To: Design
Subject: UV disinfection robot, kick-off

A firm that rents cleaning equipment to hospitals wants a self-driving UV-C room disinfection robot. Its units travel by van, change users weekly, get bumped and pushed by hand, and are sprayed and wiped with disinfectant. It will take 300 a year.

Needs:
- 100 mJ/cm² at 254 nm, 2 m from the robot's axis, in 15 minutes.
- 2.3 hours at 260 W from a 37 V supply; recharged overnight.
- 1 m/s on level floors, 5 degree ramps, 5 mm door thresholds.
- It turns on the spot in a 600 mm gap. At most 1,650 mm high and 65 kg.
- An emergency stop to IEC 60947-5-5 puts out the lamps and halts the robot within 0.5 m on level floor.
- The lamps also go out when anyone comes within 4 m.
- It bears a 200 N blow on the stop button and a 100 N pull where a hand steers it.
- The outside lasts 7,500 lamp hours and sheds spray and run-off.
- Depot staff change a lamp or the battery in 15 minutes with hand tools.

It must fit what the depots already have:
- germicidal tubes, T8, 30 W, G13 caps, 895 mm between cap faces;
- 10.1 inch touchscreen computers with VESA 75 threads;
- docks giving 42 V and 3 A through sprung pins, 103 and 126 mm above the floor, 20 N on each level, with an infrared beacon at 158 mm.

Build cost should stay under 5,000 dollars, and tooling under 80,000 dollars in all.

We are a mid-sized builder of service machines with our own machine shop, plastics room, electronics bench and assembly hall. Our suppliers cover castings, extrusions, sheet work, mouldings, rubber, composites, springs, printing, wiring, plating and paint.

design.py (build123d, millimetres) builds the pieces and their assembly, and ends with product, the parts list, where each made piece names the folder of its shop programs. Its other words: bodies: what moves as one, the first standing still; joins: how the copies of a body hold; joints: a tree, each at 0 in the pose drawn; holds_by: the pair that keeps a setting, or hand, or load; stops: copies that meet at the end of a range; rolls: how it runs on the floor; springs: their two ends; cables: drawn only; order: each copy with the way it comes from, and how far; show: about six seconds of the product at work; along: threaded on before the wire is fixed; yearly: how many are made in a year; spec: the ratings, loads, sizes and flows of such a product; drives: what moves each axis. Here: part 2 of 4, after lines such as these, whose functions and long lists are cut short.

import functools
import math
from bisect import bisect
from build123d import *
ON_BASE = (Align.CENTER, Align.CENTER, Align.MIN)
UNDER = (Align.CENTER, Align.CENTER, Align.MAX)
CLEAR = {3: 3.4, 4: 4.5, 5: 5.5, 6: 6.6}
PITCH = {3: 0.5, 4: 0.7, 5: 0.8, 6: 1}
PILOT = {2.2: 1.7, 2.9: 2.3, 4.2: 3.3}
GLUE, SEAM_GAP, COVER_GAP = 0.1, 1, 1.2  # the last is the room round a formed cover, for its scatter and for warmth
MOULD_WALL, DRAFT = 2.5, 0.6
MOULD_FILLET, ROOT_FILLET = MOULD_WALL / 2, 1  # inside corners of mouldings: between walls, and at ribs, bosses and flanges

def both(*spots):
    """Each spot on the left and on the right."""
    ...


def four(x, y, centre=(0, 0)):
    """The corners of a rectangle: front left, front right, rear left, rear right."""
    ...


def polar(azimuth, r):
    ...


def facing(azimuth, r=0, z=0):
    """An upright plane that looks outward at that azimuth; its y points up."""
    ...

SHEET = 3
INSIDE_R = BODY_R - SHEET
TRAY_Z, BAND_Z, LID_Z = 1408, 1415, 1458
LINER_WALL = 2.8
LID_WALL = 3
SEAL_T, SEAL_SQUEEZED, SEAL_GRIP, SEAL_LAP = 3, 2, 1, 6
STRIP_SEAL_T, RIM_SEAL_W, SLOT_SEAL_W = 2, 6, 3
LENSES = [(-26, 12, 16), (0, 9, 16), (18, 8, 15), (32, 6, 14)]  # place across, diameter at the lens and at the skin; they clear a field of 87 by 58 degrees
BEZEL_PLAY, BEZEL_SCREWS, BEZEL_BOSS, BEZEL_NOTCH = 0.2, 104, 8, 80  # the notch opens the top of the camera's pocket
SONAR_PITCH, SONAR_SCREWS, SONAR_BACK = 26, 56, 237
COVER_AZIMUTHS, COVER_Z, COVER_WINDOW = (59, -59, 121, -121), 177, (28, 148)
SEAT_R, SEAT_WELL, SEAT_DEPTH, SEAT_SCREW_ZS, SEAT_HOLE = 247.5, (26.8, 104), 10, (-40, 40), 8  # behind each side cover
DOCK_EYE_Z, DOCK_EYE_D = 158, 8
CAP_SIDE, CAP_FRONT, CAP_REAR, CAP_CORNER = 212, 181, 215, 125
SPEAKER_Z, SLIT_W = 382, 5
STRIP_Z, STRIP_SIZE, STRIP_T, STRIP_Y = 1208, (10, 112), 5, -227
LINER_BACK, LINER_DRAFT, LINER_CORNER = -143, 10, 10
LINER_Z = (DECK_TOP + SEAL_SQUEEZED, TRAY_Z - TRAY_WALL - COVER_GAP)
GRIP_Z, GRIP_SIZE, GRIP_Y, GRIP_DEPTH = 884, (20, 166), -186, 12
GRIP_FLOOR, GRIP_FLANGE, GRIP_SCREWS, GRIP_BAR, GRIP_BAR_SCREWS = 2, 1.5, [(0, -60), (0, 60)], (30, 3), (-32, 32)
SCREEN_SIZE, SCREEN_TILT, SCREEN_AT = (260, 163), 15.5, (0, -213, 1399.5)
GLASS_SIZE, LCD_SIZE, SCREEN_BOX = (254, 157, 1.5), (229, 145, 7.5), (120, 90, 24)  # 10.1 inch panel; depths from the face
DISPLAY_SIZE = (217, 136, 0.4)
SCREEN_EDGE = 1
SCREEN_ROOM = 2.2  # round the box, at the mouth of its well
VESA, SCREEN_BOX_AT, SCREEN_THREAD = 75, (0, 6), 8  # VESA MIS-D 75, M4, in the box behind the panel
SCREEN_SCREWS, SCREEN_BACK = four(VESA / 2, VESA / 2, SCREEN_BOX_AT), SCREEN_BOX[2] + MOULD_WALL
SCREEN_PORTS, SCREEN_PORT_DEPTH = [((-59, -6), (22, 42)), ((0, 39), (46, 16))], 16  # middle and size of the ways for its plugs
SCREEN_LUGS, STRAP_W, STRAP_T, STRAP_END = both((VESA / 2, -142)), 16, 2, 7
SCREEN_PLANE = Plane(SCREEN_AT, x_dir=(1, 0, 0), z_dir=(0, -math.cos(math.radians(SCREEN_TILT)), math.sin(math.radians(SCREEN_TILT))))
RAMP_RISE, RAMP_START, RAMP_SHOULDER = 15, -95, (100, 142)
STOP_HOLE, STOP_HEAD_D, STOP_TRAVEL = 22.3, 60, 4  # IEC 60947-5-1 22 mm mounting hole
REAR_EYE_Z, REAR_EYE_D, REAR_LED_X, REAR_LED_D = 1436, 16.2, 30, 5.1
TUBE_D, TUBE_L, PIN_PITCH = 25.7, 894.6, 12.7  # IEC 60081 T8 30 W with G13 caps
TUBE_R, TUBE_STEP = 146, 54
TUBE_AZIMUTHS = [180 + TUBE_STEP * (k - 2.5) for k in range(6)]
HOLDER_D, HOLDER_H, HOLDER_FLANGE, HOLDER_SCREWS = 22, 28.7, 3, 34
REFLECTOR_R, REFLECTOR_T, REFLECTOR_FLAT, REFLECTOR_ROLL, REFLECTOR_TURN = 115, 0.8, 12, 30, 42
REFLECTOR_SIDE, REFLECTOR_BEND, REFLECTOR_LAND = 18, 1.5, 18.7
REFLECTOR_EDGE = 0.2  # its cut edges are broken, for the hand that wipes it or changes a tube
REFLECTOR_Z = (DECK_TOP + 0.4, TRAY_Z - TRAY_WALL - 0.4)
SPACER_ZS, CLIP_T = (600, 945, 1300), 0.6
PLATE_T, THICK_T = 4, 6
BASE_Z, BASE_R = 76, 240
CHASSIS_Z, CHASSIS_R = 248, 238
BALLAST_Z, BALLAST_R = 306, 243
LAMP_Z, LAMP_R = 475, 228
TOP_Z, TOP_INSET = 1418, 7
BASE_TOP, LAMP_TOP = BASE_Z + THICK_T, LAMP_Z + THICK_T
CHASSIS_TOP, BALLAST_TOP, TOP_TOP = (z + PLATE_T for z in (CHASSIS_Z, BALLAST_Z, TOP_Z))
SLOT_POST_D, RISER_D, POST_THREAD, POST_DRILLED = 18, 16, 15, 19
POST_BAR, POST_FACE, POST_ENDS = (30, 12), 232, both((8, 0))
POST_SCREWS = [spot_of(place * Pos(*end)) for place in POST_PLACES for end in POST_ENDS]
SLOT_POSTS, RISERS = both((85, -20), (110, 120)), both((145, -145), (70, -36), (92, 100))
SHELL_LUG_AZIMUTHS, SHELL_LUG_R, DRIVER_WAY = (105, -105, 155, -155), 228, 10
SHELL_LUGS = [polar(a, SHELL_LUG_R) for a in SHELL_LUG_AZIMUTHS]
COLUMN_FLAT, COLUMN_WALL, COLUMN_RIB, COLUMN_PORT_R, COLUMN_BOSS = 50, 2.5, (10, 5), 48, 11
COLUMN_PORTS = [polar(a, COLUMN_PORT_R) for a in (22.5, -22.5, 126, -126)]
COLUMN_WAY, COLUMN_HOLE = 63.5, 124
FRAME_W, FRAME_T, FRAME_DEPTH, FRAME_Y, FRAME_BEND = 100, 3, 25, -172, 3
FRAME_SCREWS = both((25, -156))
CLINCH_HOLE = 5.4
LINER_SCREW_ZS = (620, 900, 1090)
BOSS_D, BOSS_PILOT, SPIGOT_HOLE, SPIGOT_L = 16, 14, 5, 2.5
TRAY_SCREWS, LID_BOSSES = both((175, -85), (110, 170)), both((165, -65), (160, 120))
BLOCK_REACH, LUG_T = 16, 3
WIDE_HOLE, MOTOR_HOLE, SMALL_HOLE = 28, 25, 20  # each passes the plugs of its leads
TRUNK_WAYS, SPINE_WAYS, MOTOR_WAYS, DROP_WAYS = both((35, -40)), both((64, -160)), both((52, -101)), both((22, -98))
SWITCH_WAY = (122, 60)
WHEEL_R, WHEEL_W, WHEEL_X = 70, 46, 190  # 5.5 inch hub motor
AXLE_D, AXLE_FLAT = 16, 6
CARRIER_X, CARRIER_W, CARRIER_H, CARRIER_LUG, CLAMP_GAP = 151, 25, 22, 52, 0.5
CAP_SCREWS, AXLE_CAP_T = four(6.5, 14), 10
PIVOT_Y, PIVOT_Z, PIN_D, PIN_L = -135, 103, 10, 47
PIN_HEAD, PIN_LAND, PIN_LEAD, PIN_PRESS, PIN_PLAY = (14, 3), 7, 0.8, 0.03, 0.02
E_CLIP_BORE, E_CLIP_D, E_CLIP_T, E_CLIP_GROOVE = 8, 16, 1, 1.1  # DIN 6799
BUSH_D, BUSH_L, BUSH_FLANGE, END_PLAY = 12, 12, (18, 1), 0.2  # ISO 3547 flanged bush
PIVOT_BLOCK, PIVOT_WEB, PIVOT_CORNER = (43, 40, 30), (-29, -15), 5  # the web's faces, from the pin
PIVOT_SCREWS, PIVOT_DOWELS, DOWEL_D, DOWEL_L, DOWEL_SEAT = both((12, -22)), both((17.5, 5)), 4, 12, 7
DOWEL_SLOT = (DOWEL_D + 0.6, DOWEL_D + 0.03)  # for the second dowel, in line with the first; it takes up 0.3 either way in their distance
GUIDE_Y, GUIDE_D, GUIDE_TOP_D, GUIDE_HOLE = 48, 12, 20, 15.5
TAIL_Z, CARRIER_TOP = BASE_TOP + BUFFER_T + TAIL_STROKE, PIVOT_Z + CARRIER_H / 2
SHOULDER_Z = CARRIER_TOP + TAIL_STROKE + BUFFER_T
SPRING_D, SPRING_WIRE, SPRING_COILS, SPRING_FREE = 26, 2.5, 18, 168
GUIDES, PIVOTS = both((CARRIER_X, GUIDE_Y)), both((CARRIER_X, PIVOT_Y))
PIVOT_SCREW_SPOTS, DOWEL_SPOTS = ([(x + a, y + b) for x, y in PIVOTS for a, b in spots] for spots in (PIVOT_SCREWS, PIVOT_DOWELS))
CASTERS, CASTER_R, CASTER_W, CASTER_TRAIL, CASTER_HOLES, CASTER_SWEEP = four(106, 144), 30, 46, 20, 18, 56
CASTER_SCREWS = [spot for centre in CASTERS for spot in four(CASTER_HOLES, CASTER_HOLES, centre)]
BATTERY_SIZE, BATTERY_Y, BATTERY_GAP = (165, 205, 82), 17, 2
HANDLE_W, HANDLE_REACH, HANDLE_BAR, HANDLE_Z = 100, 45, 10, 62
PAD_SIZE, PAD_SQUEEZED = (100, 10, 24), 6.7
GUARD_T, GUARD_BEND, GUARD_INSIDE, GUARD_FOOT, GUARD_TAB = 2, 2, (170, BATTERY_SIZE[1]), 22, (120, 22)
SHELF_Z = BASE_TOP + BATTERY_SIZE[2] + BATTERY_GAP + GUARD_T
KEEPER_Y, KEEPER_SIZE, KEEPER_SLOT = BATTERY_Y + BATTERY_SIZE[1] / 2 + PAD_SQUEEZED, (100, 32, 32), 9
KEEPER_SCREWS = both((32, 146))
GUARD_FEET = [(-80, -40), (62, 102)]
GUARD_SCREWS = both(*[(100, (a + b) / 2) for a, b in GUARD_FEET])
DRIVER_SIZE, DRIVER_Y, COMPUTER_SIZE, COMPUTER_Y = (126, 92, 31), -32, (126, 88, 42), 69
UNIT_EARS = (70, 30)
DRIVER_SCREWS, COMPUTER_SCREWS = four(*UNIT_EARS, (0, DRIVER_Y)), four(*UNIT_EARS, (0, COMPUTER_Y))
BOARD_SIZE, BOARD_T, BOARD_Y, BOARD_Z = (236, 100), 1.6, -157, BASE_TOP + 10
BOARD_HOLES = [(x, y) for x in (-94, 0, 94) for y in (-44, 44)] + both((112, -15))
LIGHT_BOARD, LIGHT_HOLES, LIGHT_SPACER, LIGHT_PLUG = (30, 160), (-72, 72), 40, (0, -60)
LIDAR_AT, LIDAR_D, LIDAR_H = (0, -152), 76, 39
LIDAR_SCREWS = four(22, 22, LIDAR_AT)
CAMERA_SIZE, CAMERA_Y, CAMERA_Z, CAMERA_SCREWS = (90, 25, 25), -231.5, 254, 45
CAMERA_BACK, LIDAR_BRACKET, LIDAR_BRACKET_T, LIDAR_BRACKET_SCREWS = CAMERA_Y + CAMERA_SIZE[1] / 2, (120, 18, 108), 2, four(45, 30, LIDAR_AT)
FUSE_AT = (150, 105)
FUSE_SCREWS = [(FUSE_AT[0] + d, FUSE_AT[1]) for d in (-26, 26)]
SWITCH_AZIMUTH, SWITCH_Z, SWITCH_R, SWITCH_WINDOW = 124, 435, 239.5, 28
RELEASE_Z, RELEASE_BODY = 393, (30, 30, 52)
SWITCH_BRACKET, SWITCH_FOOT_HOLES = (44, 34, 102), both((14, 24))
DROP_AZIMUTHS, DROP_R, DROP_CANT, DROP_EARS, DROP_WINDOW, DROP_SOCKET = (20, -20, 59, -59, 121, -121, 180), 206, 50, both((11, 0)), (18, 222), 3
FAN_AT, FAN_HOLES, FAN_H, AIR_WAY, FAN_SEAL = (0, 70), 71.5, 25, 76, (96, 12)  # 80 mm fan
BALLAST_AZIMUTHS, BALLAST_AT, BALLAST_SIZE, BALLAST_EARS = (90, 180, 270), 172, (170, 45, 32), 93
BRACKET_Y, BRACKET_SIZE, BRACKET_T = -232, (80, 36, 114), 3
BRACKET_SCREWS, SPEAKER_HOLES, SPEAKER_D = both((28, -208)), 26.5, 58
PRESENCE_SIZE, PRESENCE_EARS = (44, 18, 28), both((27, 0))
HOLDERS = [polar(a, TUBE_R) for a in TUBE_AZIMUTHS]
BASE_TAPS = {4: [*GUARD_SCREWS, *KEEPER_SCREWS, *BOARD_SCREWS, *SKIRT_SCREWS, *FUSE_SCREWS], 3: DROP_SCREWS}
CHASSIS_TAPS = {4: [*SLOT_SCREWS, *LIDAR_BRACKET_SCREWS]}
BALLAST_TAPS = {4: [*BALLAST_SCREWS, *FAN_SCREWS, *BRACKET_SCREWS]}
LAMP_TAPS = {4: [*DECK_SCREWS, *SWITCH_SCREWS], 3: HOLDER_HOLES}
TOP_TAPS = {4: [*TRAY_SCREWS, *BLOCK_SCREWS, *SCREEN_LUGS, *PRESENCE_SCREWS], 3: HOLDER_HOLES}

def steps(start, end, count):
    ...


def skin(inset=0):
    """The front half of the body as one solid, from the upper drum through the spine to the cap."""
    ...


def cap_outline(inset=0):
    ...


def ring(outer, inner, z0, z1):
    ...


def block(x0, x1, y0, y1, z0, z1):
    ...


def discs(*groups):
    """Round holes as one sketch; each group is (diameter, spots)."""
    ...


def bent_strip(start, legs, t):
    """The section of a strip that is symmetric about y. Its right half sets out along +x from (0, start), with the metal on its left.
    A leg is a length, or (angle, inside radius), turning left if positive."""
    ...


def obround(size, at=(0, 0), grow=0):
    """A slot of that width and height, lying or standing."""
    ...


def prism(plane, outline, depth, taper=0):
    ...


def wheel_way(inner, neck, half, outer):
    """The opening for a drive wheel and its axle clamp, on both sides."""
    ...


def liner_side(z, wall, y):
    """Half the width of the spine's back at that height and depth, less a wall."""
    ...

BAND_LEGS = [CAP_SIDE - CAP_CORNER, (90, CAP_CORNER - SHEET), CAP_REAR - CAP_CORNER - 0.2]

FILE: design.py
def make_cap_band():
    with BuildPart() as part:
        with BuildSketch(Plane.XY.offset(BAND_Z)):
            add(bent_strip(-CAP_REAR, BAND_LEGS, SHEET), rotation=180)
        extrude(amount=LID_Z - BAND_Z)
        add(prism(facing(180, 200, REAR_EYE_Z), discs((REAR_EYE_D, [(0, 0)]), (REAR_LED_D, [(-REAR_LED_X, 0)])), 30), mode=Mode.SUBTRACT)
    return part.part


def make_cap_block():
    """Glued inside the cap's band and screwed down on the top plate."""
    width, length, rib = 22, BLOCK_REACH + 7, 1.8
    with BuildPart() as part:
        with BuildSketch():
            Rectangle(width, length, align=(Align.CENTER, Align.MIN))
        extrude(amount=30, taper=DRAFT)
        with BuildSketch(Plane.XY.offset(30)), Locations((0, MOULD_WALL)):
            Rectangle(width - 2 * rib + 0.4, length, align=(Align.CENTER, Align.MIN))
        extrude(amount=LUG_T - 30, taper=DRAFT, mode=Mode.SUBTRACT)
        fillet(part.edges().filter_by(lambda e: 1 < e.center().Y < length - 2 and abs(e.center().X) < width / 2 - 1 and e.center().Z < 29), 1)
        split(bisect_by=Plane((0, length, LUG_T + 1), z_dir=(0, 4, 3)), keep=Keep.BOTTOM)
        with Locations((0, BLOCK_REACH, 0)):
            Cylinder(CLEAR[4] / 2, 2 * LUG_T, mode=Mode.SUBTRACT)
    return part.part


def ramp(x, y):
    """How far the lid rises toward the screen."""
    t = min(max((RAMP_SHOULDER[1] - abs(x)) / (RAMP_SHOULDER[1] - RAMP_SHOULDER[0]), 0), 1)
    return RAMP_RISE * (max(RAMP_START - y, 0) / (RAMP_START + CAP_FRONT)) ** 2 * t * t * (3 - 2 * t)


@functools.cache
def lid_body(wall):
    with BuildPart() as part:
        for y in steps(-CAP_FRONT - 8, CAP_REAR + 8, 28):
            lean = lambda x: math.hypot(1, ramp(x + 1, y) - ramp(x, y), ramp(x, y + 1) - ramp(x, y))
            points = [(x, LID_Z + GLUE + ramp(x, y) + (LID_WALL - wall) * lean(x)) for x in steps(-CAP_SIDE - 8, CAP_SIDE + 8, 44)]
            with BuildSketch(Plane.XZ.offset(-y)):
                with BuildLine():
                    add(Edge.make_spline([Vector(p) for p in points], parameters=list(range(len(points)))))
                    Polyline(points[-1], (points[-1][0], LID_Z - 5), (points[0][0], LID_Z - 5), points[0])
                make_face()
        loft()
    return part.part


def lid_outline():
    with BuildSketch() as sketch:
        add(cap_outline(0.3))
        Circle(STOP_HOLE / 2, mode=Mode.SUBTRACT)
    return sketch.sketch


def make_lid():
    with BuildPart() as part:
        add(prism(Plane.XY.offset(LID_Z - 2), lid_outline(), 40))
        add(lid_body(0), mode=Mode.INTERSECT)
        add(lid_body(LID_WALL), mode=Mode.SUBTRACT)
    return part.part


def screen_wedge(wall):
    """What stands proud of the front shell round the screen, less a wall; z points out of the screen."""
    width, height = SCREEN_SIZE
    with BuildPart() as part:
        edge = [(0, width, height)] if wall else [(0, width - 2 * SCREEN_EDGE, height - 2 * SCREEN_EDGE), (SCREEN_EDGE, width, height)]
        for depth, w, h in (*edge, (9 - wall / 3, width - 0.6, height - 0.6), (36, width - 46 - 0.6 * wall, height - 12)):
            with BuildSketch(Plane.XY.offset(-depth)):
                RectangleRounded(w - 2 * wall, h - 2 * wall, 6 - wall - (height - h) / 8)
        loft(ruled=True)
        for behind in (skin(-GLUE - wall), prism(Plane.XY.offset(LID_Z - 20), cap_outline(-0.4 - wall), 60)):
            add(SCREEN_PLANE.to_local_coords(behind), mode=Mode.SUBTRACT)
    return part.part


def screen_well(wall):
    """The room for the box behind the screen's panel, plus a wall."""
    width, height, depth = SCREEN_BOX
    with BuildPart() as part:
        with BuildSketch(Plane.XY.offset(-LCD_SIZE[2])), Locations(SCREEN_BOX_AT):
            RectangleRounded(width + 2 * (SCREEN_ROOM + wall), height + 2 * (SCREEN_ROOM + wall), 5 + wall)
        extrude(amount=LCD_SIZE[2] - depth - wall, taper=3)
        fillet(part.edges().group_by(Axis.Z)[0], MOULD_FILLET + wall)
    return part.part


def make_screen_housing():
    """The black tray of the screen; its floor lies on the front shell, and the screen's box is screwed into its well."""
    with BuildPart() as hollow:
        add(screen_wedge(MOULD_WALL + MOULD_FILLET))
        offset(amount=MOULD_FILLET)
    with BuildPart() as part:
        add([screen_wedge(0), screen_well(MOULD_WALL)])
        fillet(part.faces().filter_by(lambda face: face.inner_wires())[0].inner_wires()[0].edges(), MOULD_FILLET)
        add(hollow.part, mode=Mode.SUBTRACT)
        add(screen_well(0), mode=Mode.SUBTRACT)
        with BuildSketch(Plane.XY.offset(-SCREEN_BACK)):  # ways for plugs and screws
            for middle, size in SCREEN_PORTS:
                with Locations(middle):
                    RectangleRounded(*size, 3)
        extrude(amount=SCREEN_BACK - SCREEN_PORT_DEPTH, taper=3, mode=Mode.SUBTRACT)
        add(prism(Plane.XY, discs((CLEAR[4], SCREEN_SCREWS)), -SCREEN_BACK), mode=Mode.SUBTRACT)
    return part.part


STRAP_SCREW = SCREEN_PLANE.from_local_coords((0, SCREEN_SCREWS[-1][1], -SCREEN_BACK))
STRAP_RISE = (STRAP_SCREW.Z - TOP_TOP) / math.cos(math.radians(SCREEN_TILT))
STRAP_HEEL = STRAP_SCREW.Y - STRAP_RISE * math.sin(math.radians(SCREEN_TILT))
STRAP_SETBACK = 2 * STRAP_T * math.tan(math.radians(45 + SCREEN_TILT / 2))
STRAP_HOLES = (SCREEN_LUGS[0][1] - STRAP_HEEL - STRAP_SETBACK, STRAP_RISE - STRAP_SETBACK)  # from the bend, in foot and upright


def make_screen_strap():
    """An angle that carries the screen from the top plate."""
    turn = 90 + SCREEN_TILT
    upright = Pos(0, 0, 2 * STRAP_T) * Rot(0, -turn, 0) * Pos(0, 0, -2 * STRAP_T)
    with BuildPart() as part:
        with BuildSketch(Plane.YZ):
            Rectangle(STRAP_W, STRAP_T, align=(Align.CENTER, Align.MIN))
        revolve(axis=Axis((0, 0, 2 * STRAP_T), (0, -1, 0)), revolution_arc=turn)
        for place, hole in zip((Rot(0, 0, 180), upright), STRAP_HOLES):
            with BuildSketch(Plane(place)):
                Rectangle(hole + STRAP_END, STRAP_W, align=(Align.MIN, Align.CENTER))
                fillet(vertices().group_by(Axis.X)[-1], 3)
                add(discs((CLEAR[4], [(hole, 0)])), mode=Mode.SUBTRACT)
            extrude(amount=STRAP_T)
    return part.part


# ================================================================ Seals, self-adhesive on one side

def make_holder_seal():
    """Sticks under the deck and hugs a lamp holder."""
    return ring(HOLDER_D / 2 + 1 + SEAL_LAP, HOLDER_D / 2 - SEAL_GRIP, 0, SEAL_T)


def make_lidar_seal():
    """Sticks under the slot's floor and hugs the lidar's foot."""
    return ring(LIDAR_D / 2 + 1 + SEAL_LAP, LIDAR_D / 2 - SEAL_GRIP, 0, SEAL_T)


def make_column_curb():
    """A dam on the deck round the column's hole, behind the reflectors."""
    return ring(COLUMN_HOLE / 2 + SEAL_LAP, COLUMN_HOLE / 2, 0, SEAL_T)


def make_spine_seal():
    """A dam round the deck's opening in the spine; the liner's foot stands on it."""
    proud, width, front = 2, 5, -190
    left = [(liner_side(LINER_Z[0], -proud, y), y) for y in (front, LINER_BACK + proud)]
    with BuildPart() as part:
        with BuildSketch() as band:
            Polygon(*left, *[(-x, y) for x, y in left[::-1]], align=None)
            fillet(band.vertices(), LINER_CORNER + proud)
            offset(amount=-width, mode=Mode.SUBTRACT)
        extrude(amount=SEAL_T)
    return part.part


def make_fan_seal():
    """Closes the gap between slot roof and ballast tray, so that the fan draws only through the dust screen."""
    return ring(FAN_SEAL[0] / 2, AIR_WAY / 2, 0, FAN_SEAL[1])


def edge_seal(top, width):
    """A strip round the edge of the deck or the slot's floor, flush with the rim of the drum that squeezes it; what runs off goes over that rim."""
    edge = INSIDE_R - COVER_GAP - GLUE
    return ring(edge + STRIP_SEAL_T, edge, top - width, top)


# ================================================================ Frame

def taps(groups):
    return discs(*groups.items())


def make_base_plate():
    with BuildPart() as part:
        with BuildSketch():
            Circle(BASE_R)
            add(wheel_way(96, 31, 76, 260), mode=Mode.SUBTRACT)
            fillet(vertices().filter_by(lambda v: math.hypot(v.X, v.Y) > BASE_R - 1 and abs(v.Y) > 1), 5)
            add(discs((CLEAR[6], POST_SCREWS + GUIDES + PIVOT_SCREW_SPOTS), (DOWEL_D, DOWEL_SPOTS), (CLEAR[5], CASTER_SCREWS), (MOTOR_HOLE, MOTOR_WAYS), (SMALL_HOLE, DROP_WAYS)), mode=Mode.SUBTRACT)
            add(taps(BASE_TAPS), mode=Mode.SUBTRACT)
        extrude(amount=THICK_T)
    return part.part


def make_chassis_plate():
    with BuildPart() as part:
        with BuildSketch():
            Circle(CHASSIS_R)
            with Locations((0, -240)):
                RectangleRounded(LIDAR_BRACKET[0] + 8, 80, 6, mode=Mode.SUBTRACT)
            add(discs((CLEAR[6], POST_SCREWS + GUIDES + SLOT_POSTS), (LIDAR_D + 4, [LIDAR_AT]), (DRIVER_WAY, SHELL_LUGS),
                      (WIDE_HOLE, TRUNK_WAYS), (SMALL_HOLE, [SWITCH_WAY]), (AIR_WAY, [FAN_AT])), mode=Mode.SUBTRACT)
            add(taps(CHASSIS_TAPS), mode=Mode.SUBTRACT)
        extrude(amount=PLATE_T)
    return part.part


def make_ballast_tray():
    with BuildPart() as part:
        with BuildSketch():
            Circle(BALLAST_R)
            add(discs((CLEAR[6], SLOT_POSTS + RISERS), (CLEAR[4], SHELL_LUGS), (WIDE_HOLE, TRUNK_WAYS), (SMALL_HOLE, [SWITCH_WAY]), (AIR_WAY, [FAN_AT])), mode=Mode.SUBTRACT)
            add(taps(BALLAST_TAPS), mode=Mode.SUBTRACT)
        extrude(amount=PLATE_T)
    return part.part


def lamp_plate_holes():
    """What the plates at both ends of the tubes have in common."""
    return discs((CLEAR[6], COLUMN_PORTS), (COLUMN_WAY, [(0, 0)]), (CLEAR[4], FRAME_SCREWS), (SMALL_HOLE, SPINE_WAYS), (HOLDER_D + 1, HOLDERS))


def make_lamp_plate():
    with BuildPart() as part:
        with BuildSketch():
            Circle(LAMP_R)
            add([lamp_plate_holes(), discs((CLEAR[6], RISERS)), taps(LAMP_TAPS)], mode=Mode.SUBTRACT)
        extrude(amount=THICK_T)
    return part.part


def make_top_plate():
    with BuildPart() as part:
        with BuildSketch():
            add(cap_outline(TOP_INSET))
            add([lamp_plate_holes(), discs((CLEAR[4], LID_BOSSES)), taps(TOP_TAPS)], mode=Mode.SUBTRACT)
        extrude(amount=PLATE_T)
    return part.part


def tapped_ends(length):
    """An M6 hole in each end of a bar that stands on z = 0."""
    tap, core = 3, (6 - PITCH[6]) / 2
    end = [(0, 0), (tap + 0.4, 0), (tap, 0.4), (tap, POST_THREAD), (core, POST_THREAD), (core, POST_DRILLED), (0, POST_DRILLED + 1.5)]
    with BuildPart() as part:
        with BuildSketch(Plane.XZ):
            Polygon(*end, align=None)
            Polygon(*[(r, length - z) for r, z in end[::-1]], align=None)
        revolve(axis=Axis.Z)
    return part.part


def pillar(d, length):
    with BuildPart() as part:
        Cylinder(d / 2, length, align=ON_BASE)
        chamfer(part.edges().filter_by(GeomType.CIRCLE), 0.5)
        add(tapped_ends(length), mode=Mode.SUBTRACT)
    return part.part


POST_L, SLOT_POST_L, RISER_L = CHASSIS_Z - BASE_TOP, BALLAST_Z - CHASSIS_TOP, LAMP_Z - BALLAST_TOP
POST_HOLES = [COVER_Z + z - BASE_TOP for z in SEAT_SCREW_ZS]


def make_post():
    """A flat bar with two screws in each end, and two threads across for a drum."""
    with BuildPart() as part:
        Box(*POST_BAR, POST_L, align=ON_BASE)
        with Locations(*POST_ENDS):
            add(tapped_ends(POST_L), mode=Mode.SUBTRACT)
        add(prism(facing(0, POST_BAR[1] / 2), discs((5, [(0, z) for z in POST_HOLES])), -POST_BAR[1]), mode=Mode.SUBTRACT)
    return part.part


def make_slot_post():
    return pillar(SLOT_POST_D, SLOT_POST_L)


def make_riser():
    return pillar(RISER_D, RISER_L)


def boss(length, spigot=0):
    """Glued inside a formed cover, for a tapping screw."""
    with BuildPart() as part:
        Cylinder(BOSS_D / 2, length, align=ON_BASE)
        chamfer(part.edges().sort_by(Axis.Z)[0], 0.5)
        Cylinder(SPIGOT_HOLE / 2 - GLUE, length + spigot, align=ON_BASE)
        Cylinder(PILOT[4.2] / 2, BOSS_PILOT, align=ON_BASE, mode=Mode.SUBTRACT)
    return part.part


LID_BOSS_L, LINER_BOSS_L = LID_Z - TOP_TOP, LINER_BACK - LINER_WALL - GLUE - FRAME_Y - FRAME_T


def make_lid_boss():
    return boss(LID_BOSS_L)


def make_liner_boss():
    return boss(LINER_BOSS_L, SPIGOT_L)


COLUMN_L = TOP_Z - LAMP_TOP


def column_section():
    """An extrusion with a flat toward each tube and toward the spine, a rib for the threads behind each tube's flat, and four screw ports."""
    flats = [0, *TUBE_AZIMUTHS, 360]
    corners = lambda flat: [polar((a + b) / 2, flat / math.cos(math.radians(b - a) / 2)) for a, b in zip(flats, flats[1:])]
    with BuildSketch() as sketch:
        Polygon(*corners(COLUMN_FLAT), align=None)
        Polygon(*corners(COLUMN_FLAT - COLUMN_WALL), align=None, mode=Mode.SUBTRACT)
        with Locations(*[Rot(0, 0, a) * Pos(0, (COLUMN_RIB[1] + 1) / 2 - COLUMN_FLAT) for a in TUBE_AZIMUTHS]):
            RectangleRounded(COLUMN_RIB[0], COLUMN_RIB[1] - 1, 1)
        add(discs((COLUMN_BOSS, COLUMN_PORTS)))
        add(discs((6 - PITCH[6], COLUMN_PORTS)), mode=Mode.SUBTRACT)
    return sketch.sketch


def make_column():
    with BuildPart() as part:
        with BuildSketch():
            add(column_section())
        extrude(amount=COLUMN_L)
        for z, way in ((0, 1), (COLUMN_L, -1)):
            add(prism(Plane.XY.offset(z), discs((6, COLUMN_PORTS)), way * POST_THREAD), mode=Mode.SUBTRACT)
        for azimuth in TUBE_AZIMUTHS:
            add(prism(facing(azimuth, COLUMN_FLAT), discs((4, [(0, z - LAMP_TOP) for z in SPACER_ZS])), -COLUMN_RIB[1] - 1), mode=Mode.SUBTRACT)
    return part.part


REFLECTOR_LEGS = [REFLECTOR_FLAT, (REFLECTOR_TURN, REFLECTOR_ROLL), REFLECTOR_SIDE, (-REFLECTOR_TURN - TUBE_STEP / 2, REFLECTOR_BEND), REFLECTOR_LAND]


def make_reflector():
    """One flute of the pale column, open toward +y, with half a land on each side."""
    with BuildPart() as part:
        with BuildSketch():
            add(bent_strip(0, REFLECTOR_LEGS, REFLECTOR_T))
        extrude(amount=REFLECTOR_Z[1] - REFLECTOR_Z[0])
        cut = [part.faces().sort_by(axis)[end] for axis in (Axis.X, Axis.Z) for end in (0, -1)]
        chamfer([edge for face in cut for edge in face.edges() if edge.length > 2 * REFLECTOR_T], REFLECTOR_EDGE)
        add(prism(facing(180, -1), discs((5, [(0, z - REFLECTOR_Z[0]) for z in SPACER_ZS])), 3), mode=Mode.SUBTRACT)
    return part.part


def flange(plane, reach, leg, width, t, bend):
    """A flange that turns up from the plane's x-y at x = reach (its outside) and stands leg high."""
    with BuildPart() as part:
        with BuildSketch(Plane(plane.origin, x_dir=plane.x_dir, z_dir=-plane.y_dir)):
            with Locations((reach - t - bend, t + bend)):
                Circle(t + bend)
                Circle(bend, mode=Mode.SUBTRACT)
                Rectangle(t + bend, t + bend, align=(Align.MIN, Align.MAX), mode=Mode.INTERSECT)
                with Locations((bend, 0)):
                    Rectangle(t, leg - t - bend, align=(Align.MIN, Align.MIN))
        extrude(amount=width / 2, both=True)
    return part.part


FRAME_TAB, FRAME_RELIEF = FRAME_W - 2 * (FRAME_T + FRAME_BEND) - 2, 8
FRAME_MIDDLE = (LAMP_TOP + TOP_Z) / 2
WEB_NUTS = [*[(0, STRIP_Z + d) for d in LIGHT_HOLES], *[(x, GRIP_Z + d) for _, d in GRIP_SCREWS for x in GRIP_BAR_SCREWS]]  # place across, height

def make_spine_frame():
    """A folded channel, drawn lying on its web; its end tabs are screwed to both lamp plates."""
    corner = FRAME_T + FRAME_BEND
    with BuildPart() as part:
        with BuildSketch():
            Rectangle(FRAME_W - 2 * corner, COLUMN_L - 2 * FRAME_RELIEF)
            Rectangle(FRAME_TAB, COLUMN_L - 2 * corner)
            add(discs((CLEAR[4], [(0, FRAME_MIDDLE - z) for z in LINER_SCREW_ZS]), (CLINCH_HOLE, [(x, FRAME_MIDDLE - z) for x, z in WEB_NUTS])), mode=Mode.SUBTRACT)
        extrude(amount=FRAME_T)
        for turn in (0, 180):
            add(flange(Plane.XY.rotated((0, 0, turn)), FRAME_W / 2, FRAME_DEPTH, COLUMN_L - 2 * FRAME_RELIEF, FRAME_T, FRAME_BEND))
            add(flange(Plane.XY.rotated((0, 0, turn + 90)), COLUMN_L / 2, FRAME_DEPTH, FRAME_TAB, FRAME_T, FRAME_BEND))
        with Locations(Plane.XZ), Locations(*[(x, y - FRAME_Y) for x, y in FRAME_SCREWS]):
            Cylinder(CLINCH_HOLE / 2, COLUMN_L + 2, mode=Mode.SUBTRACT)
    return part.part


GUARD_H = SHELF_Z - BASE_TOP


def make_battery_guard():
    """A tunnel for the battery, open to the rear; it is drawn lying on its top, which is the shelf of driver and computer."""
    corner, (width, length) = GUARD_T + GUARD_BEND, GUARD_INSIDE
    with BuildPart() as part:
        with BuildSketch():
            Rectangle(width - 2 * GUARD_BEND, length - 2 * corner)
            Rectangle(GUARD_TAB[0], length / 2 - GUARD_BEND, align=(Align.CENTER, Align.MAX))
            add(discs((4, [(x, y - BATTERY_Y) for x, y in DRIVER_SCREWS + COMPUTER_SCREWS])), mode=Mode.SUBTRACT)
        extrude(amount=GUARD_T)
        add(flange(Plane.XY.rotated((0, 0, -90)), length / 2 + GUARD_T, GUARD_TAB[1], GUARD_TAB[0], GUARD_T, GUARD_BEND))
        for side in (1, -1):
            add(flange(Plane.XY.rotated((0, 0, 90 - 90 * side)), width / 2 + GUARD_T, GUARD_H - 2 * corner, length - 2 * corner, GUARD_T, GUARD_BEND))
            for a, b in GUARD_FEET:
                foot = Plane((side * width / 2, (a + b) / 2 - BATTERY_Y, GUARD_H - 2 * corner), x_dir=(0, 0, 1), z_dir=(side, 0, 0))
                add(flange(foot, 2 * corner, GUARD_FOOT, b - a, GUARD_T, GUARD_BEND))
                with BuildSketch(foot):
                    Rectangle(corner, b - a, align=(Align.MIN, Align.CENTER))
                extrude(amount=GUARD_T)
        add(prism(Plane.XY.offset(GUARD_H), discs((CLEAR[5], [(x, y - BATTERY_Y) for x, y in GUARD_SCREWS])), -GUARD_T), mode=Mode.SUBTRACT)
    return part.part


def make_battery_keeper():
    """An angle, drawn standing on its foot, that presses the battery forward through its pad; the slots set the squeeze."""
    width, foot, height = KEEPER_SIZE
    corner = GUARD_T + GUARD_BEND
    with BuildPart() as part:
        with BuildSketch():
            with Locations((0, corner)):
                Rectangle(width, foot - corner, align=(Align.CENTER, Align.MIN))
            fillet(vertices().group_by(Axis.Y)[-1], 5)
            with Locations(*[(x, y - KEEPER_Y) for x, y in KEEPER_SCREWS]):
                SlotOverall(KEEPER_SLOT, CLEAR[4], rotation=90, mode=Mode.SUBTRACT)
        extrude(amount=GUARD_T)
        add(flange(Plane.XY.rotated((0, 0, -90)), 0, height, width, GUARD_T, GUARD_BEND))
    return part.part


def bracket(size, t, holes, flange_holes):
    """An angle that lies on one leg, with the outside of its flange on y = 0; size is its width, the flange and the leg."""
    width, up, along = size
    with BuildPart() as part:
        with BuildSketch():
            with Locations((0, 2 * t)):
                Rectangle(width, along - 2 * t, align=(Align.CENTER, Align.MIN))
            fillet(vertices().group_by(Axis.Y)[-1], 6)
            add(holes, mode=Mode.SUBTRACT)
        extrude(amount=t)
        add(flange(Plane.XY.rotated((0, 0, -90)), 0, up, width, t, t))
        add(prism(Plane.XZ, flange_holes, -t), mode=Mode.SUBTRACT)
    return part.part


def make_speaker_bracket():
    middle = (0, SPEAKER_Z - BALLAST_TOP)
    return bracket(BRACKET_SIZE, BRACKET_T, discs((SPEAKER_D, [middle]), (3, four(SPEAKER_HOLES, SPEAKER_HOLES, middle))), discs((CLEAR[4], [(x, y - BRACKET_Y) for x, y in BRACKET_SCREWS])))


def make_switch_bracket():
    """Hangs under the lamp plate, and holds main switch and brake release sunk behind their windows in the rear shell."""
    return bracket(SWITCH_BRACKET, BRACKET_T, discs((STOP_HOLE, [(0, LAMP_Z - z) for z in (SWITCH_Z, RELEASE_Z)])), discs((CLEAR[4], SWITCH_FOOT_HOLES)))


CAMERA_HOLES = both(*[(pitch / 2, CAMERA_Z - CHASSIS_Z + LIDAR_BRACKET_T) for pitch in (CAMERA_SCREWS, BEZEL_SCREWS)])


def make_lidar_bracket():
    """Carries lidar, depth camera and its bezel under the chassis plate; with the front drum off, four screws let them down."""
    local = lambda spots: [(x, y - CAMERA_BACK) for x, y in spots]
    return bracket(LIDAR_BRACKET, LIDAR_BRACKET_T, discs((CLEAR[4], local(LIDAR_BRACKET_SCREWS)), (CLEAR[3], local(LIDAR_SCREWS)), (18, local([LIDAR_AT]))), discs((CLEAR[3], CAMERA_HOLES)))


# ================================================================ Suspension

CLAMP_Z = WHEEL_R - AXLE_FLAT
CARRIER_THREAD, CARRIER_DRILLED = 11, 14
CARRIER_ENDS = (PIVOT_Y - CARRIER_H / 2, GUIDE_Y + 15)
PIVOT_GAP = CARRIER_W + 2 * BUSH_FLANGE[1] + END_PLAY


def make_guide():
    """A post that passes freely through the carrier's tail; its shoulder ends the stroke, and its upper part guides the spring."""
    with BuildPart() as part:
        Cylinder(GUIDE_D / 2, POST_L, align=ON_BASE)
        add(ring(GUIDE_TOP_D / 2, 0, SHOULDER_Z - BASE_TOP, POST_L))
        chamfer([part.edges().sort_by(Axis.Z)[k] for k in (0, -1)], 0.5)
        add(tapped_ends(POST_L), mode=Mode.SUBTRACT)
    return part.part


def make_carrier():
    """A trailing arm, with its origin on the wheel's axis. Its lug takes the motor's axle in a round groove, and the spring stands on its tail."""
    (nose, end), lug, foot = CARRIER_ENDS, CARRIER_LUG / 2, CLAMP_GAP - AXLE_FLAT
    top, pivot, tail = (z - WHEEL_R for z in (CARRIER_TOP, PIVOT_Z, TAIL_Z))
    with BuildPart() as part:
        with BuildSketch(Plane.YZ):
            Polygon((nose, top - CARRIER_H), (-lug, top - CARRIER_H), (-lug, foot), (lug, foot), (lug, tail), (end, tail), (end, top), (nose, top), align=None)
            Circle(AXLE_D / 2, mode=Mode.SUBTRACT)
            Rectangle(AXLE_D, AXLE_D, align=(Align.CENTER, Align.MAX), mode=Mode.SUBTRACT)
            add(discs((BUSH_D, [(PIVOT_Y, pivot)])), mode=Mode.SUBTRACT)
        extrude(amount=CARRIER_W / 2, both=True)
        chamfer(part.edges().filter_by(GeomType.CIRCLE).filter_by(lambda e: abs(e.radius - BUSH_D / 2) < 0.01), 0.4)
        add(prism(Plane.XY, discs((GUIDE_HOLE, [(0, GUIDE_Y)])), top), mode=Mode.SUBTRACT)
        add(prism(Plane.XY.offset(foot), discs((5, CAP_SCREWS)), CARRIER_THREAD), mode=Mode.SUBTRACT)
        add(prism(Plane.XY.offset(foot), discs((5 - PITCH[5], CAP_SCREWS)), CARRIER_DRILLED), mode=Mode.SUBTRACT)
    return part.part


def make_axle_cap():
    """Bears on the axle's flat and takes the motor's torque."""
    with BuildPart() as part:
        with BuildSketch():
            Rectangle(CARRIER_W, CARRIER_LUG)
            add(discs((CLEAR[5], CAP_SCREWS)), mode=Mode.SUBTRACT)
        extrude(amount=AXLE_CAP_T)
    return part.part


def make_pivot_block():
    """A fork on the base plate, with its origin under the pin; the plate's two dowels, one in a hole and one in a slot, set the wheel straight."""
    width, length, height = PIVOT_BLOCK
    with BuildPart() as part:
        with BuildSketch():
            with Locations((0, PIVOT_WEB[0])):
                Rectangle(width, length, align=(Align.CENTER, Align.MIN))
            with Locations((0, PIVOT_WEB[1])):
                RectangleRounded(PIVOT_GAP, length, PIVOT_CORNER, align=(Align.CENTER, Align.MIN), mode=Mode.SUBTRACT)
        extrude(amount=height)
        with Locations(Plane.YZ), Locations((0, PIVOT_Z - BASE_TOP)):
            Cylinder(PIN_D / 2, width, mode=Mode.SUBTRACT)
        chamfer(part.edges().filter_by(GeomType.CIRCLE).sort_by(Axis.X)[-1], 0.4)
        for d, spots, depth in ((6, PIVOT_SCREWS, POST_THREAD), (6 - PITCH[6], PIVOT_SCREWS, POST_DRILLED), (DOWEL_D, PIVOT_DOWELS[:1], DOWEL_SEAT), (DOWEL_D - 0.2, PIVOT_DOWELS, DOWEL_SEAT + 1)):
            add(prism(Plane.XY, discs((d, spots)), depth), mode=Mode.SUBTRACT)
        add(prism(Plane.XY, obround(DOWEL_SLOT, PIVOT_DOWELS[1]), DOWEL_SEAT), mode=Mode.SUBTRACT)
    return part.part


PIN_GROOVE = PIVOT_BLOCK[0] + END_PLAY


def make_pivot_pin():
    """Its head bears on z = 0. The land under the head is pressed into one cheek, and an E-clip stands behind the other."""
    with BuildPart() as part:
        Cylinder(PIN_HEAD[0] / 2, PIN_HEAD[1], align=UNDER)
        Cylinder((PIN_D + PIN_PRESS) / 2, PIN_LAND, align=ON_BASE)
        Cylinder((PIN_D - PIN_PLAY) / 2, PIN_L, align=ON_BASE)
        chamfer(part.edges().sort_by(Axis.Z)[-1], PIN_LEAD)
        add(ring(PIN_D, E_CLIP_BORE / 2, PIN_GROOVE, PIN_GROOVE + E_CLIP_GROOVE), mode=Mode.SUBTRACT)
    return part.part


def make_spring():
    return ring(SPRING_D / 2, SPRING_D / 2 - SPRING_WIRE, 0, CHASSIS_Z - CARRIER_TOP)


# ================================================================ Circuit boards

def bare_board(size, holes, d):
    with BuildPart() as part:
        with BuildSketch():
            Rectangle(*size)
            add(discs((d, holes)), mode=Mode.SUBTRACT)
        extrude(amount=BOARD_T)
    return part.part


def make_power_board():
    return bare_board(BOARD_SIZE, BOARD_HOLES, 4.3)


def make_light_board():
    return bare_board(LIGHT_BOARD, [(0, y) for y in LIGHT_HOLES], 4.3)


# ================================================================ Bought units

def turned(*profile):
    with BuildPart() as part:
        with BuildSketch(Plane.XZ):
            Polygon(*profile, align=None)
        revolve(axis=Axis.Z)
    return part.part


# Hub motor: z runs outward along the axle from the wheel's middle, y points up
HUB_R, MAGNET_R, STATOR_R, STACK, TEETH, MAGNETS = 60, 51, 47.5, 16, 27, 30
BEARING_BORE, BEARING_D, BEARING_W, BEARING_Z = 17, 30, 7, (-23, 13)  # size 6903, which passes over the axle's clamped end
HUB_SCREWS, COVER_T = [polar(60 * k, 55.5) for k in range(6)], 4
FLUX_RING_T, LEAD_HOLE_D = 3, 5
ENCODER_Z, HALL_R, ENCODER_HEAD_R, CHIP_SIZE = -STACK / 2 - 1.6, 24, 21, (4, 4, 1.5)
COVER_BOSS_R, CODE_RING_R, CODE_GAP = 20, 28, 1
AXLE_END = CARRIER_X - CARRIER_W / 2 - WHEEL_X


def make_hub_axle():
    """The lead comes in by the bore, and leaves it by a cross hole before the ring board."""
    clamp, shoulder = AXLE_END + CARRIER_W, BEARING_Z[0] + BEARING_W
    with BuildPart() as part:
        add(turned((0, AXLE_END), (AXLE_D / 2 - 0.5, AXLE_END), (AXLE_D / 2, AXLE_END + 0.5), (AXLE_D / 2, clamp), (BEARING_BORE / 2, clamp),
                   (BEARING_BORE / 2, shoulder), (10, shoulder), (10, BEARING_Z[1]),
                   (BEARING_BORE / 2, BEARING_Z[1]), (BEARING_BORE / 2, BEARING_Z[1] + BEARING_W), (0, BEARING_Z[1] + BEARING_W)))
        add(block(-10, 10, -10, -AXLE_FLAT, AXLE_END, clamp), mode=Mode.SUBTRACT)
        add(ring(4, 0, AXLE_END, -STACK / 2), mode=Mode.SUBTRACT)
        add(prism(Plane.YZ, discs((LEAD_HOLE_D, [(0, (shoulder + ENCODER_Z) / 2)])), AXLE_D), mode=Mode.SUBTRACT)
    return part.part


def make_hub_stator():
    with BuildPart() as part:
        with BuildSketch():
            Circle(STATOR_R)
            Circle(STATOR_R - 2, mode=Mode.SUBTRACT)
            with PolarLocations(STATOR_R, TEETH, 180 / TEETH):
                Rectangle(6, 2, mode=Mode.SUBTRACT)
            with PolarLocations(38, TEETH):
                Rectangle(17, 3.6)
            Circle(31)
            Circle(10, mode=Mode.SUBTRACT)
        extrude(amount=STACK / 2, both=True)
    return part.part


def make_hub_winding():
    with BuildPart() as coil:
        with BuildSketch(Plane.YZ.offset(32)):
            RectangleRounded(7, STACK + 7, 3)
            Rectangle(3.6, STACK, mode=Mode.SUBTRACT)
        extrude(amount=13)
    with BuildPart() as part:
        add(ring(35, 33, STACK / 2 + 1, STACK / 2 + 2.5))
        with PolarLocations(0, TEETH):
            add(coil.part)
    return part.part


def make_hub_encoder():
    """The ring board with the encoder and three Hall sensors."""
    with BuildPart() as part:
        add(ring(29, 10, ENCODER_Z, -STACK / 2))
        with Locations((0, 0, ENCODER_Z)), PolarLocations(HALL_R, 3, 0, 120):
            Box(*CHIP_SIZE, align=UNDER)
        with Locations((-ENCODER_HEAD_R, 0, ENCODER_Z)):
            Box(*CHIP_SIZE, align=UNDER)
    return part.part


def make_hub_code_ring():
    """Bonded ferrite on the cover's boss. Its outer track repeats the rotor's poles for the Hall sensors; its fine inner one is the encoder's."""
    return ring(CODE_RING_R, COVER_BOSS_R, COVER_T - WHEEL_W / 2, ENCODER_Z - CHIP_SIZE[2] - CODE_GAP)


def make_hub_flux_ring():
    """The magnets' back iron, cast into the rotor."""
    return ring(MAGNET_R + FLUX_RING_T, MAGNET_R, -STACK / 2, STACK / 2)


def make_hub_rotor():
    face, back = WHEEL_W / 2, COVER_T - WHEEL_W / 2
    with BuildPart() as part:
        add(turned((0, face), (HUB_R, face), (HUB_R, back), (MAGNET_R, back), (MAGNET_R, face - 5), (20, face - 5), (20, BEARING_Z[1]), (BEARING_D / 2, BEARING_Z[1]),
                   (BEARING_D / 2, BEARING_Z[1] + BEARING_W), (14, BEARING_Z[1] + BEARING_W), (14, face - 2), (0, face - 2)))
        add(make_hub_flux_ring(), mode=Mode.SUBTRACT)
        add(prism(Plane.XY.offset(back), discs((3, HUB_SCREWS)), 8), mode=Mode.SUBTRACT)
    return part.part


def make_hub_magnets():
    with BuildPart() as part:
        add(ring(MAGNET_R, STATOR_R + 0.5, -STACK / 2, STACK / 2))
        with PolarLocations(STATOR_R, MAGNETS):
            Box(6, 0.8, STACK, mode=Mode.SUBTRACT)
    return part.part


def make_hub_cover():
    face, seat, lip = -WHEEL_W / 2, BEARING_Z[0] + BEARING_W, BEARING_BORE / 2 + 1
    with BuildPart() as part:
        add(turned((lip, face - 2), (20, face - 2), (22, face), (HUB_R, face), (HUB_R, face + COVER_T), (COVER_BOSS_R, face + COVER_T), (COVER_BOSS_R, seat), (BEARING_D / 2, seat),
                   (BEARING_D / 2, face), (14, face), (14, face - 0.5), (lip, face - 0.5)))
        add(prism(Plane.XY.offset(face), discs((3, HUB_SCREWS)), COVER_T), mode=Mode.SUBTRACT)
    return part.part


def make_tyre():
    with BuildPart() as part:
        add(ring(WHEEL_R, HUB_R, -WHEEL_W / 2, WHEEL_W / 2))
        fillet(part.edges().filter_by(GeomType.CIRCLE).sort_by(SortBy.RADIUS)[-2:], 7)
        for z in (-7, 7):
            add(ring(WHEEL_R + 1, WHEEL_R - 2, z - 1, z + 1), mode=Mode.SUBTRACT)
    return part.part


# Twin-wheel caster: origin on the floor under its swivel, the wheels toward +y
CASTER_PLATE_T, CASTER_WEB = 4, 12


def make_caster_plate():
    under = BASE_Z - CASTER_PLATE_T
    with BuildPart() as part:
        with BuildSketch(Plane.XY.offset(under)):
            RectangleRounded(48, 48, 5)
            add(discs((CLEAR[5], four(CASTER_HOLES, CASTER_HOLES))), mode=Mode.SUBTRACT)
        extrude(amount=CASTER_PLATE_T)
        add(turned((0, under), (17, under), (17, under - 3), (5, under - 3), (5, under - 8), (8, under - 8), (8, under - 10), (0, under - 10)))
    return part.part


def make_caster_fork():
    top = BASE_Z - CASTER_PLATE_T - 3
    with BuildPart() as part:
        with BuildSketch(Plane.YZ):
            with Locations((CASTER_TRAIL, CASTER_R)):
                Circle(CASTER_R - 4)
            Polygon((-12, top - 6), (CASTER_TRAIL - 25, CASTER_R - 6), (CASTER_TRAIL + 18, CASTER_R + 18), (16, top - 6), align=None)
        extrude(amount=CASTER_WEB / 2 - 0.1, both=True)
        add(ring(18, 0, top - 8, top))
        add(turned((0, top), (5.05, top), (5.05, top - 4.95), (8.1, top - 4.95), (8.1, top - 7.1), (0, top - 7.1)), mode=Mode.SUBTRACT)
        with Locations(Plane.YZ), Locations((CASTER_TRAIL, CASTER_R)):
            Cylinder(4.03, CASTER_W, mode=Mode.SUBTRACT)
    return part.part


def make_caster_wheels():
    """Both wheels on their common axle, along z."""
    inner, outer = CASTER_WEB / 2, CASTER_W / 2
    half = [(4, inner), (8, inner), (8, inner + 0.5), (CASTER_R - 1.5, inner + 0.5), (CASTER_R, inner + 2), (CASTER_R, outer - 2.5), (CASTER_R - 2.5, outer),
            (CASTER_R - 6, outer), (CASTER_R - 7, outer - 1.5), (0, outer - 1.5)]
    return turned(*half, *[(r, -z) for r, z in half[::-1]])


def make_tube():
    """The glass between the caps."""
    with BuildPart() as part:
        add(ring(TUBE_D / 2, TUBE_D / 2 - 1, 13, TUBE_L - 13))
    return part.part


def make_tube_cap():
    """G13 cap: its face on z = 0, its pins below."""
    with BuildPart() as part:
        Cylinder(TUBE_D / 2, 13, align=ON_BASE)
        chamfer(part.edges().sort_by(Axis.Z)[0], 1)
        with Locations(*both((PIN_PITCH / 2, 0))):
            Cylinder(1.2, 7, align=UNDER)
    return part.part


def make_lamp_holder():
    """G13 twist-lock holder: the pins enter by the slot from -y and turn a quarter in the ring groove. It goes in from the back of its plate, so it is changed with only a shell or the lid off."""
    with BuildPart() as part:
        add(prism(Plane.XY, obround((HOLDER_SCREWS + 14, HOLDER_D)), HOLDER_FLANGE))
        Cylinder(HOLDER_D / 2, HOLDER_H, align=ON_BASE)
        add(ring(PIN_PITCH / 2 + 1.35, PIN_PITCH / 2 - 1.35, HOLDER_H - 8, HOLDER_H), mode=Mode.SUBTRACT)
        add(block(-1.4, 1.4, -HOLDER_D, PIN_PITCH / 2, HOLDER_H - 8, HOLDER_H), mode=Mode.SUBTRACT)
        add(prism(Plane.XY, discs((CLEAR[3], both((HOLDER_SCREWS / 2, 0)))), HOLDER_FLANGE), mode=Mode.SUBTRACT)
    return part.part


def make_tube_clip():
    """Its foot on y = 0, open toward +y."""
    t, foot, reach = CLIP_T, 6, TUBE_R - REFLECTOR_R - REFLECTOR_T
    with BuildPart() as part:
        with BuildSketch():
            with Locations((0, reach)):
                Circle(TUBE_D / 2 + t)
            Rectangle(2 * (foot + t), reach, align=(Align.CENTER, Align.MIN))
            with Locations((0, reach)):
                Circle(TUBE_D / 2, mode=Mode.SUBTRACT)
                Polygon((0, 0), (30, 14), (30, 30), (-30, 30), (-30, 14), align=None, mode=Mode.SUBTRACT)
            with Locations((0, t)):
                Rectangle(2 * foot, reach, align=(Align.CENTER, Align.MIN), mode=Mode.SUBTRACT)
        extrude(amount=5, both=True)
        with Locations(Plane.XZ):
            Cylinder(CLEAR[4] / 2, 4, mode=Mode.SUBTRACT)
    return part.part


def cased_unit(size, ears, holes, sockets=(), fins=0, rear_sockets=()):
    """A case on a 2 mm mounting flange, with sockets (x, y, width, depth) that stand 4 above its top, or at places x on its rear face."""
    with BuildPart() as part:
        with BuildSketch():
            RectangleRounded(*size[:2], 3)
        extrude(amount=size[2])
        with BuildSketch():
            RectangleRounded(*ears, 2)
            add(discs((CLEAR[4], holes)), mode=Mode.SUBTRACT)
        extrude(amount=2)
        if fins:
            with Locations((0, 0, size[2])), GridLocations(6, 0, fins, 1):
                Box(3, size[1] - 40, 5, align=UNDER, mode=Mode.SUBTRACT)
        for x, y, w, d in sockets:
            add(block(x - w / 2, x + w / 2, y - d / 2, y + d / 2, size[2], size[2] + 4))
        for x in rear_sockets:
            add(block(x - 7, x + 7, size[1] / 2, size[1] / 2 + 4, size[2] / 2 - 5, size[2] / 2 + 5))
    return part.part


DRIVER_PORTS = {"left": (50, -30), "right": (-50, -30), "power": (18, -38), "enable": (-18, -38), "bus": (18, 38), "brake left": (50, 34), "brake right": (-50, 34)}
COMPUTER_PORTS = {"bus": 50, "camera": 14, "lidar": -8, "screen": -30, "board": -52}
BALLAST_PORTS = {"lower": 70, "upper": 35, "supply": 8}


def make_motor_driver():
    return cased_unit(DRIVER_SIZE, (2 * UNIT_EARS[0] + 12, 80), four(*UNIT_EARS), [(*at, 20, 10) for at in DRIVER_PORTS.values()], 15)


def make_computer():
    return cased_unit(COMPUTER_SIZE, (2 * UNIT_EARS[0] + 12, 80), four(*UNIT_EARS), fins=19, rear_sockets=COMPUTER_PORTS.values())


def make_ballast():
    return cased_unit(BALLAST_SIZE, (2 * BALLAST_EARS + 14, 36), both((BALLAST_EARS, 0)), [(*at, 12, 10) for at in both(*[(x, 0) for x in BALLAST_PORTS.values()])])


def make_fuse_holder():
    return cased_unit((40, 22, 22), (62, 16), [(x - FUSE_AT[0], 0) for x, _ in FUSE_SCREWS], [(x, 0, 8, 10) for x in (-12, 12)])


BATTERY_POLES, BATTERY_POLE_Z = (66, -66), 52  # plus, minus


def make_battery():
    with BuildPart() as part:
        Box(*BATTERY_SIZE, align=ON_BASE)
        fillet(part.edges(), 4)
        with Locations(*[(x, BATTERY_SIZE[1] / 2, BATTERY_POLE_Z) for x in BATTERY_POLES]):
            Box(14, 8, 10)
        with BuildSketch(Plane.XY.offset(HANDLE_Z)), Locations((0, BATTERY_SIZE[1] / 2)):
            RectangleRounded(HANDLE_W, 2 * HANDLE_REACH, HANDLE_BAR + 4)
            RectangleRounded(HANDLE_W - 2 * HANDLE_BAR, 2 * (HANDLE_REACH - HANDLE_BAR), 4, mode=Mode.SUBTRACT)
        extrude(amount=HANDLE_BAR / 2, both=True)
    return part.part


def make_battery_pad():
    """At its free thickness; its sticky face is on y = 0."""
    with BuildPart() as part:
        Box(*PAD_SIZE, align=(Align.CENTER, Align.MAX, Align.MIN))
    return part.part


def make_lidar():
    """Its scan plane lies 29 above its foot."""
    with BuildPart() as part:
        add(turned((0, 0), (LIDAR_D / 2, 0), (LIDAR_D / 2, 20), (LIDAR_D / 2 - 4, 22), (LIDAR_D / 2 - 5, LIDAR_H - 2), (LIDAR_D / 2 - 7, LIDAR_H), (0, LIDAR_H)))
        add(prism(Plane.XY, discs((3, [(x - LIDAR_AT[0], y - LIDAR_AT[1]) for x, y in LIDAR_SCREWS])), 7), mode=Mode.SUBTRACT)
    return part.part


def make_depth_camera():
    width, depth, height = CAMERA_SIZE
    with BuildPart() as part:
        add(prism(facing(0, -depth / 2), obround((width, height)), depth))
        add(prism(facing(0, depth / 2), discs(*[(d - 1, [(x, 0)]) for x, d, _ in LENSES]), -0.5), mode=Mode.SUBTRACT)
        add(prism(facing(0, -depth / 2), discs((3, both((CAMERA_SCREWS / 2, 0)))), 7), mode=Mode.SUBTRACT)
    return part.part


def make_sonar():
    """Two transducers toward +z on their board."""
    with BuildPart() as part:
        with BuildSketch():
            RectangleRounded(SONAR_SCREWS + 8, 20, 2)
            add(discs((2.6, both((SONAR_SCREWS / 2, 0)))), mode=Mode.SUBTRACT)
        extrude(amount=-BOARD_T)
        add(prism(Plane.XY, discs((16, both((SONAR_PITCH / 2, 0)))), 12))
        add(block(-6, 6, -3, 3, -BOARD_T - 6, -BOARD_T))
    return part.part


def make_drop_sensor():
    """Its face is canted toward -y, and its socket looks toward +y."""
    cant = math.radians(DROP_CANT)
    with BuildPart() as part:
        with BuildSketch():
            RectangleRounded(30, 12, 2)
            add(discs((CLEAR[3], DROP_EARS)), mode=Mode.SUBTRACT)
        extrude(amount=-2)
        Box(14, 16, 26, align=UNDER)
        with Locations((0, 8, -10)):
            Box(8, 2 * DROP_SOCKET, 5)
        split(bisect_by=Plane((0, -3, -21), z_dir=(0, -math.sin(cant), -math.cos(cant))), keep=Keep.BOTTOM)
    return part.part


def make_dock_eye():
    return turned((0, -14), (6, -14), (6, -12), (DOCK_EYE_D / 2, -12), (DOCK_EYE_D / 2, -1), (DOCK_EYE_D / 2 - 1, 0), (0, 0))


def make_fan():
    with BuildPart() as part:
        with BuildSketch():
            RectangleRounded(80, 80, 4)
            add(discs((AIR_WAY, [(0, 0)]), (CLEAR[4], four(FAN_HOLES / 2, FAN_HOLES / 2))), mode=Mode.SUBTRACT)
        extrude(amount=FAN_H)
        Cylinder(16, 23, align=ON_BASE)
        with PolarLocations(27, 4, 45):
            Box(24, 3, 2, align=ON_BASE)
        with PolarLocations(25, 7), Locations((0, 0, 13)):
            Box(23, 20, 1.2, rotation=(45, 0, 0))
    return part.part


def make_speaker():
    """Its face on z = 0, its magnet toward +z."""
    with BuildPart() as part:
        with BuildSketch():
            RectangleRounded(66, 66, 7)
            add(discs((CLEAR[3], four(SPEAKER_HOLES, SPEAKER_HOLES))), mode=Mode.SUBTRACT)
        extrude(amount=2)
        add(turned((0, 2), (30, 2), (18, 15), (20, 15), (20, 26), (0, 26)))
        add(turned((0, 0), (27, 0), (10, 10), (0, 7)), mode=Mode.SUBTRACT)
    return part.part


def make_screen():
    with BuildPart() as part:
        for (w, h, depth), middle in ((GLASS_SIZE, (0, 0)), (LCD_SIZE, (0, 0)), (SCREEN_BOX, SCREEN_BOX_AT)):
            with BuildSketch(), Locations(middle):
                RectangleRounded(w, h, 3)
            extrude(amount=-depth)
        Box(*DISPLAY_SIZE, align=UNDER, mode=Mode.SUBTRACT)
        add(prism(Plane.XY.offset(-SCREEN_BOX[2]), discs((4, SCREEN_SCREWS)), SCREEN_THREAD), mode=Mode.SUBTRACT)
    return part.part


STOP_BARREL = 30


def make_stop_switch():
    """Its bezel bears on z = 0."""
    return turned((0, -STOP_BARREL), (11, -STOP_BARREL), (11, 0), (15, 0), (15, 5), (13, 7), (7.05, 7), (7.05, 2), (9.1, 2), (9.1, -STOP_TRAVEL), (0, -STOP_TRAVEL))


def make_stop_button():
    with BuildPart() as part:
        with BuildSketch(Plane.XZ):
            with BuildLine():
                Polyline((0, 27), (0, 0), (9, 0), (9, 2), (7, 2), (7, 12), (13, 12), (STOP_HEAD_D / 2, 19), (STOP_HEAD_D / 2, 22))
                TangentArc((0, 27), (STOP_HEAD_D / 2, 22), tangent=(1, 0))
            make_face()
        revolve(axis=Axis.Z)
        fillet(part.edges().filter_by(GeomType.CIRCLE).filter_by(lambda e: abs(e.radius - STOP_HEAD_D / 2) < 0.01), 1.5)
    return part.part


SWITCH_BARREL = 28


def make_main_switch():
    return turned((0, -SWITCH_BARREL), (11, -SWITCH_BARREL), (11, 0), (13, 0), (13, 2), (9, 2), (9, 5), (0, 5))


def make_brake_release():
    """Its contact block bears on z = 0, behind the panel."""
    with BuildPart() as part:
        with BuildSketch():
            RectangleRounded(*RELEASE_BODY[:2], 2)
        extrude(amount=-RELEASE_BODY[2])
        add(turned((0, 0), (11, 0), (11, 8.5), (9, 8.5), (9, 9.5), (0, 9.5)))
    return part.part


def make_presence_sensor():
    """It looks toward -y."""
    return cased_unit(PRESENCE_SIZE, (2 * PRESENCE_EARS[0][0] + 10, 14), PRESENCE_EARS, rear_sockets=[0])


EYE_BARREL = 24


def make_rear_camera():
    """In an M16 x 1 barrel; its rim bears on z = 0."""
    with BuildPart() as part:
        add(turned((0, -EYE_BARREL), (8, -EYE_BARREL), (8, 0), (10, 0), (10, 1), (0, 1)))
        with Locations((0, 0, -5)):
            Sphere(7)
    return part.part


def make_led():
    with BuildPart() as part:
        Cylinder(2.9, 1, align=ON_BASE)
        Cylinder(2.5, 6.1, align=ON_BASE)
        with Locations((0, 0, 6.1)):
            Sphere(2.5)
        Box(3, 0.5, 4, align=UNDER)
    return part.part


def make_bush():
    """Its flange bears on z = 0."""
    bore, seat, (flange, t) = PIN_D / 2 + 0.025, BUSH_D / 2 + 0.035, BUSH_FLANGE
    return turned((bore, t - BUSH_L), (BUSH_D / 2 - 0.3, t - BUSH_L), (seat, t - BUSH_L + 0.8), (seat, 0), (flange / 2, 0), (flange / 2, t), (bore, t))


def make_pivot_clip():
    """Open toward -y."""
    with BuildPart() as part:
        with BuildSketch():
            Circle(E_CLIP_D / 2)
            Circle(E_CLIP_BORE / 2, mode=Mode.SUBTRACT)
            Rectangle(0.82 * E_CLIP_BORE, E_CLIP_D, align=(Align.CENTER, Align.MAX), mode=Mode.SUBTRACT)
        extrude(amount=E_CLIP_T)
    return part.part


def dowel(d, length):
    """ISO 2338, standing on z = 0."""
    with BuildPart() as part:
        Cylinder(d / 2, length, align=ON_BASE)
        chamfer(part.edges().filter_by(GeomType.CIRCLE), d / 10)
    return part.part
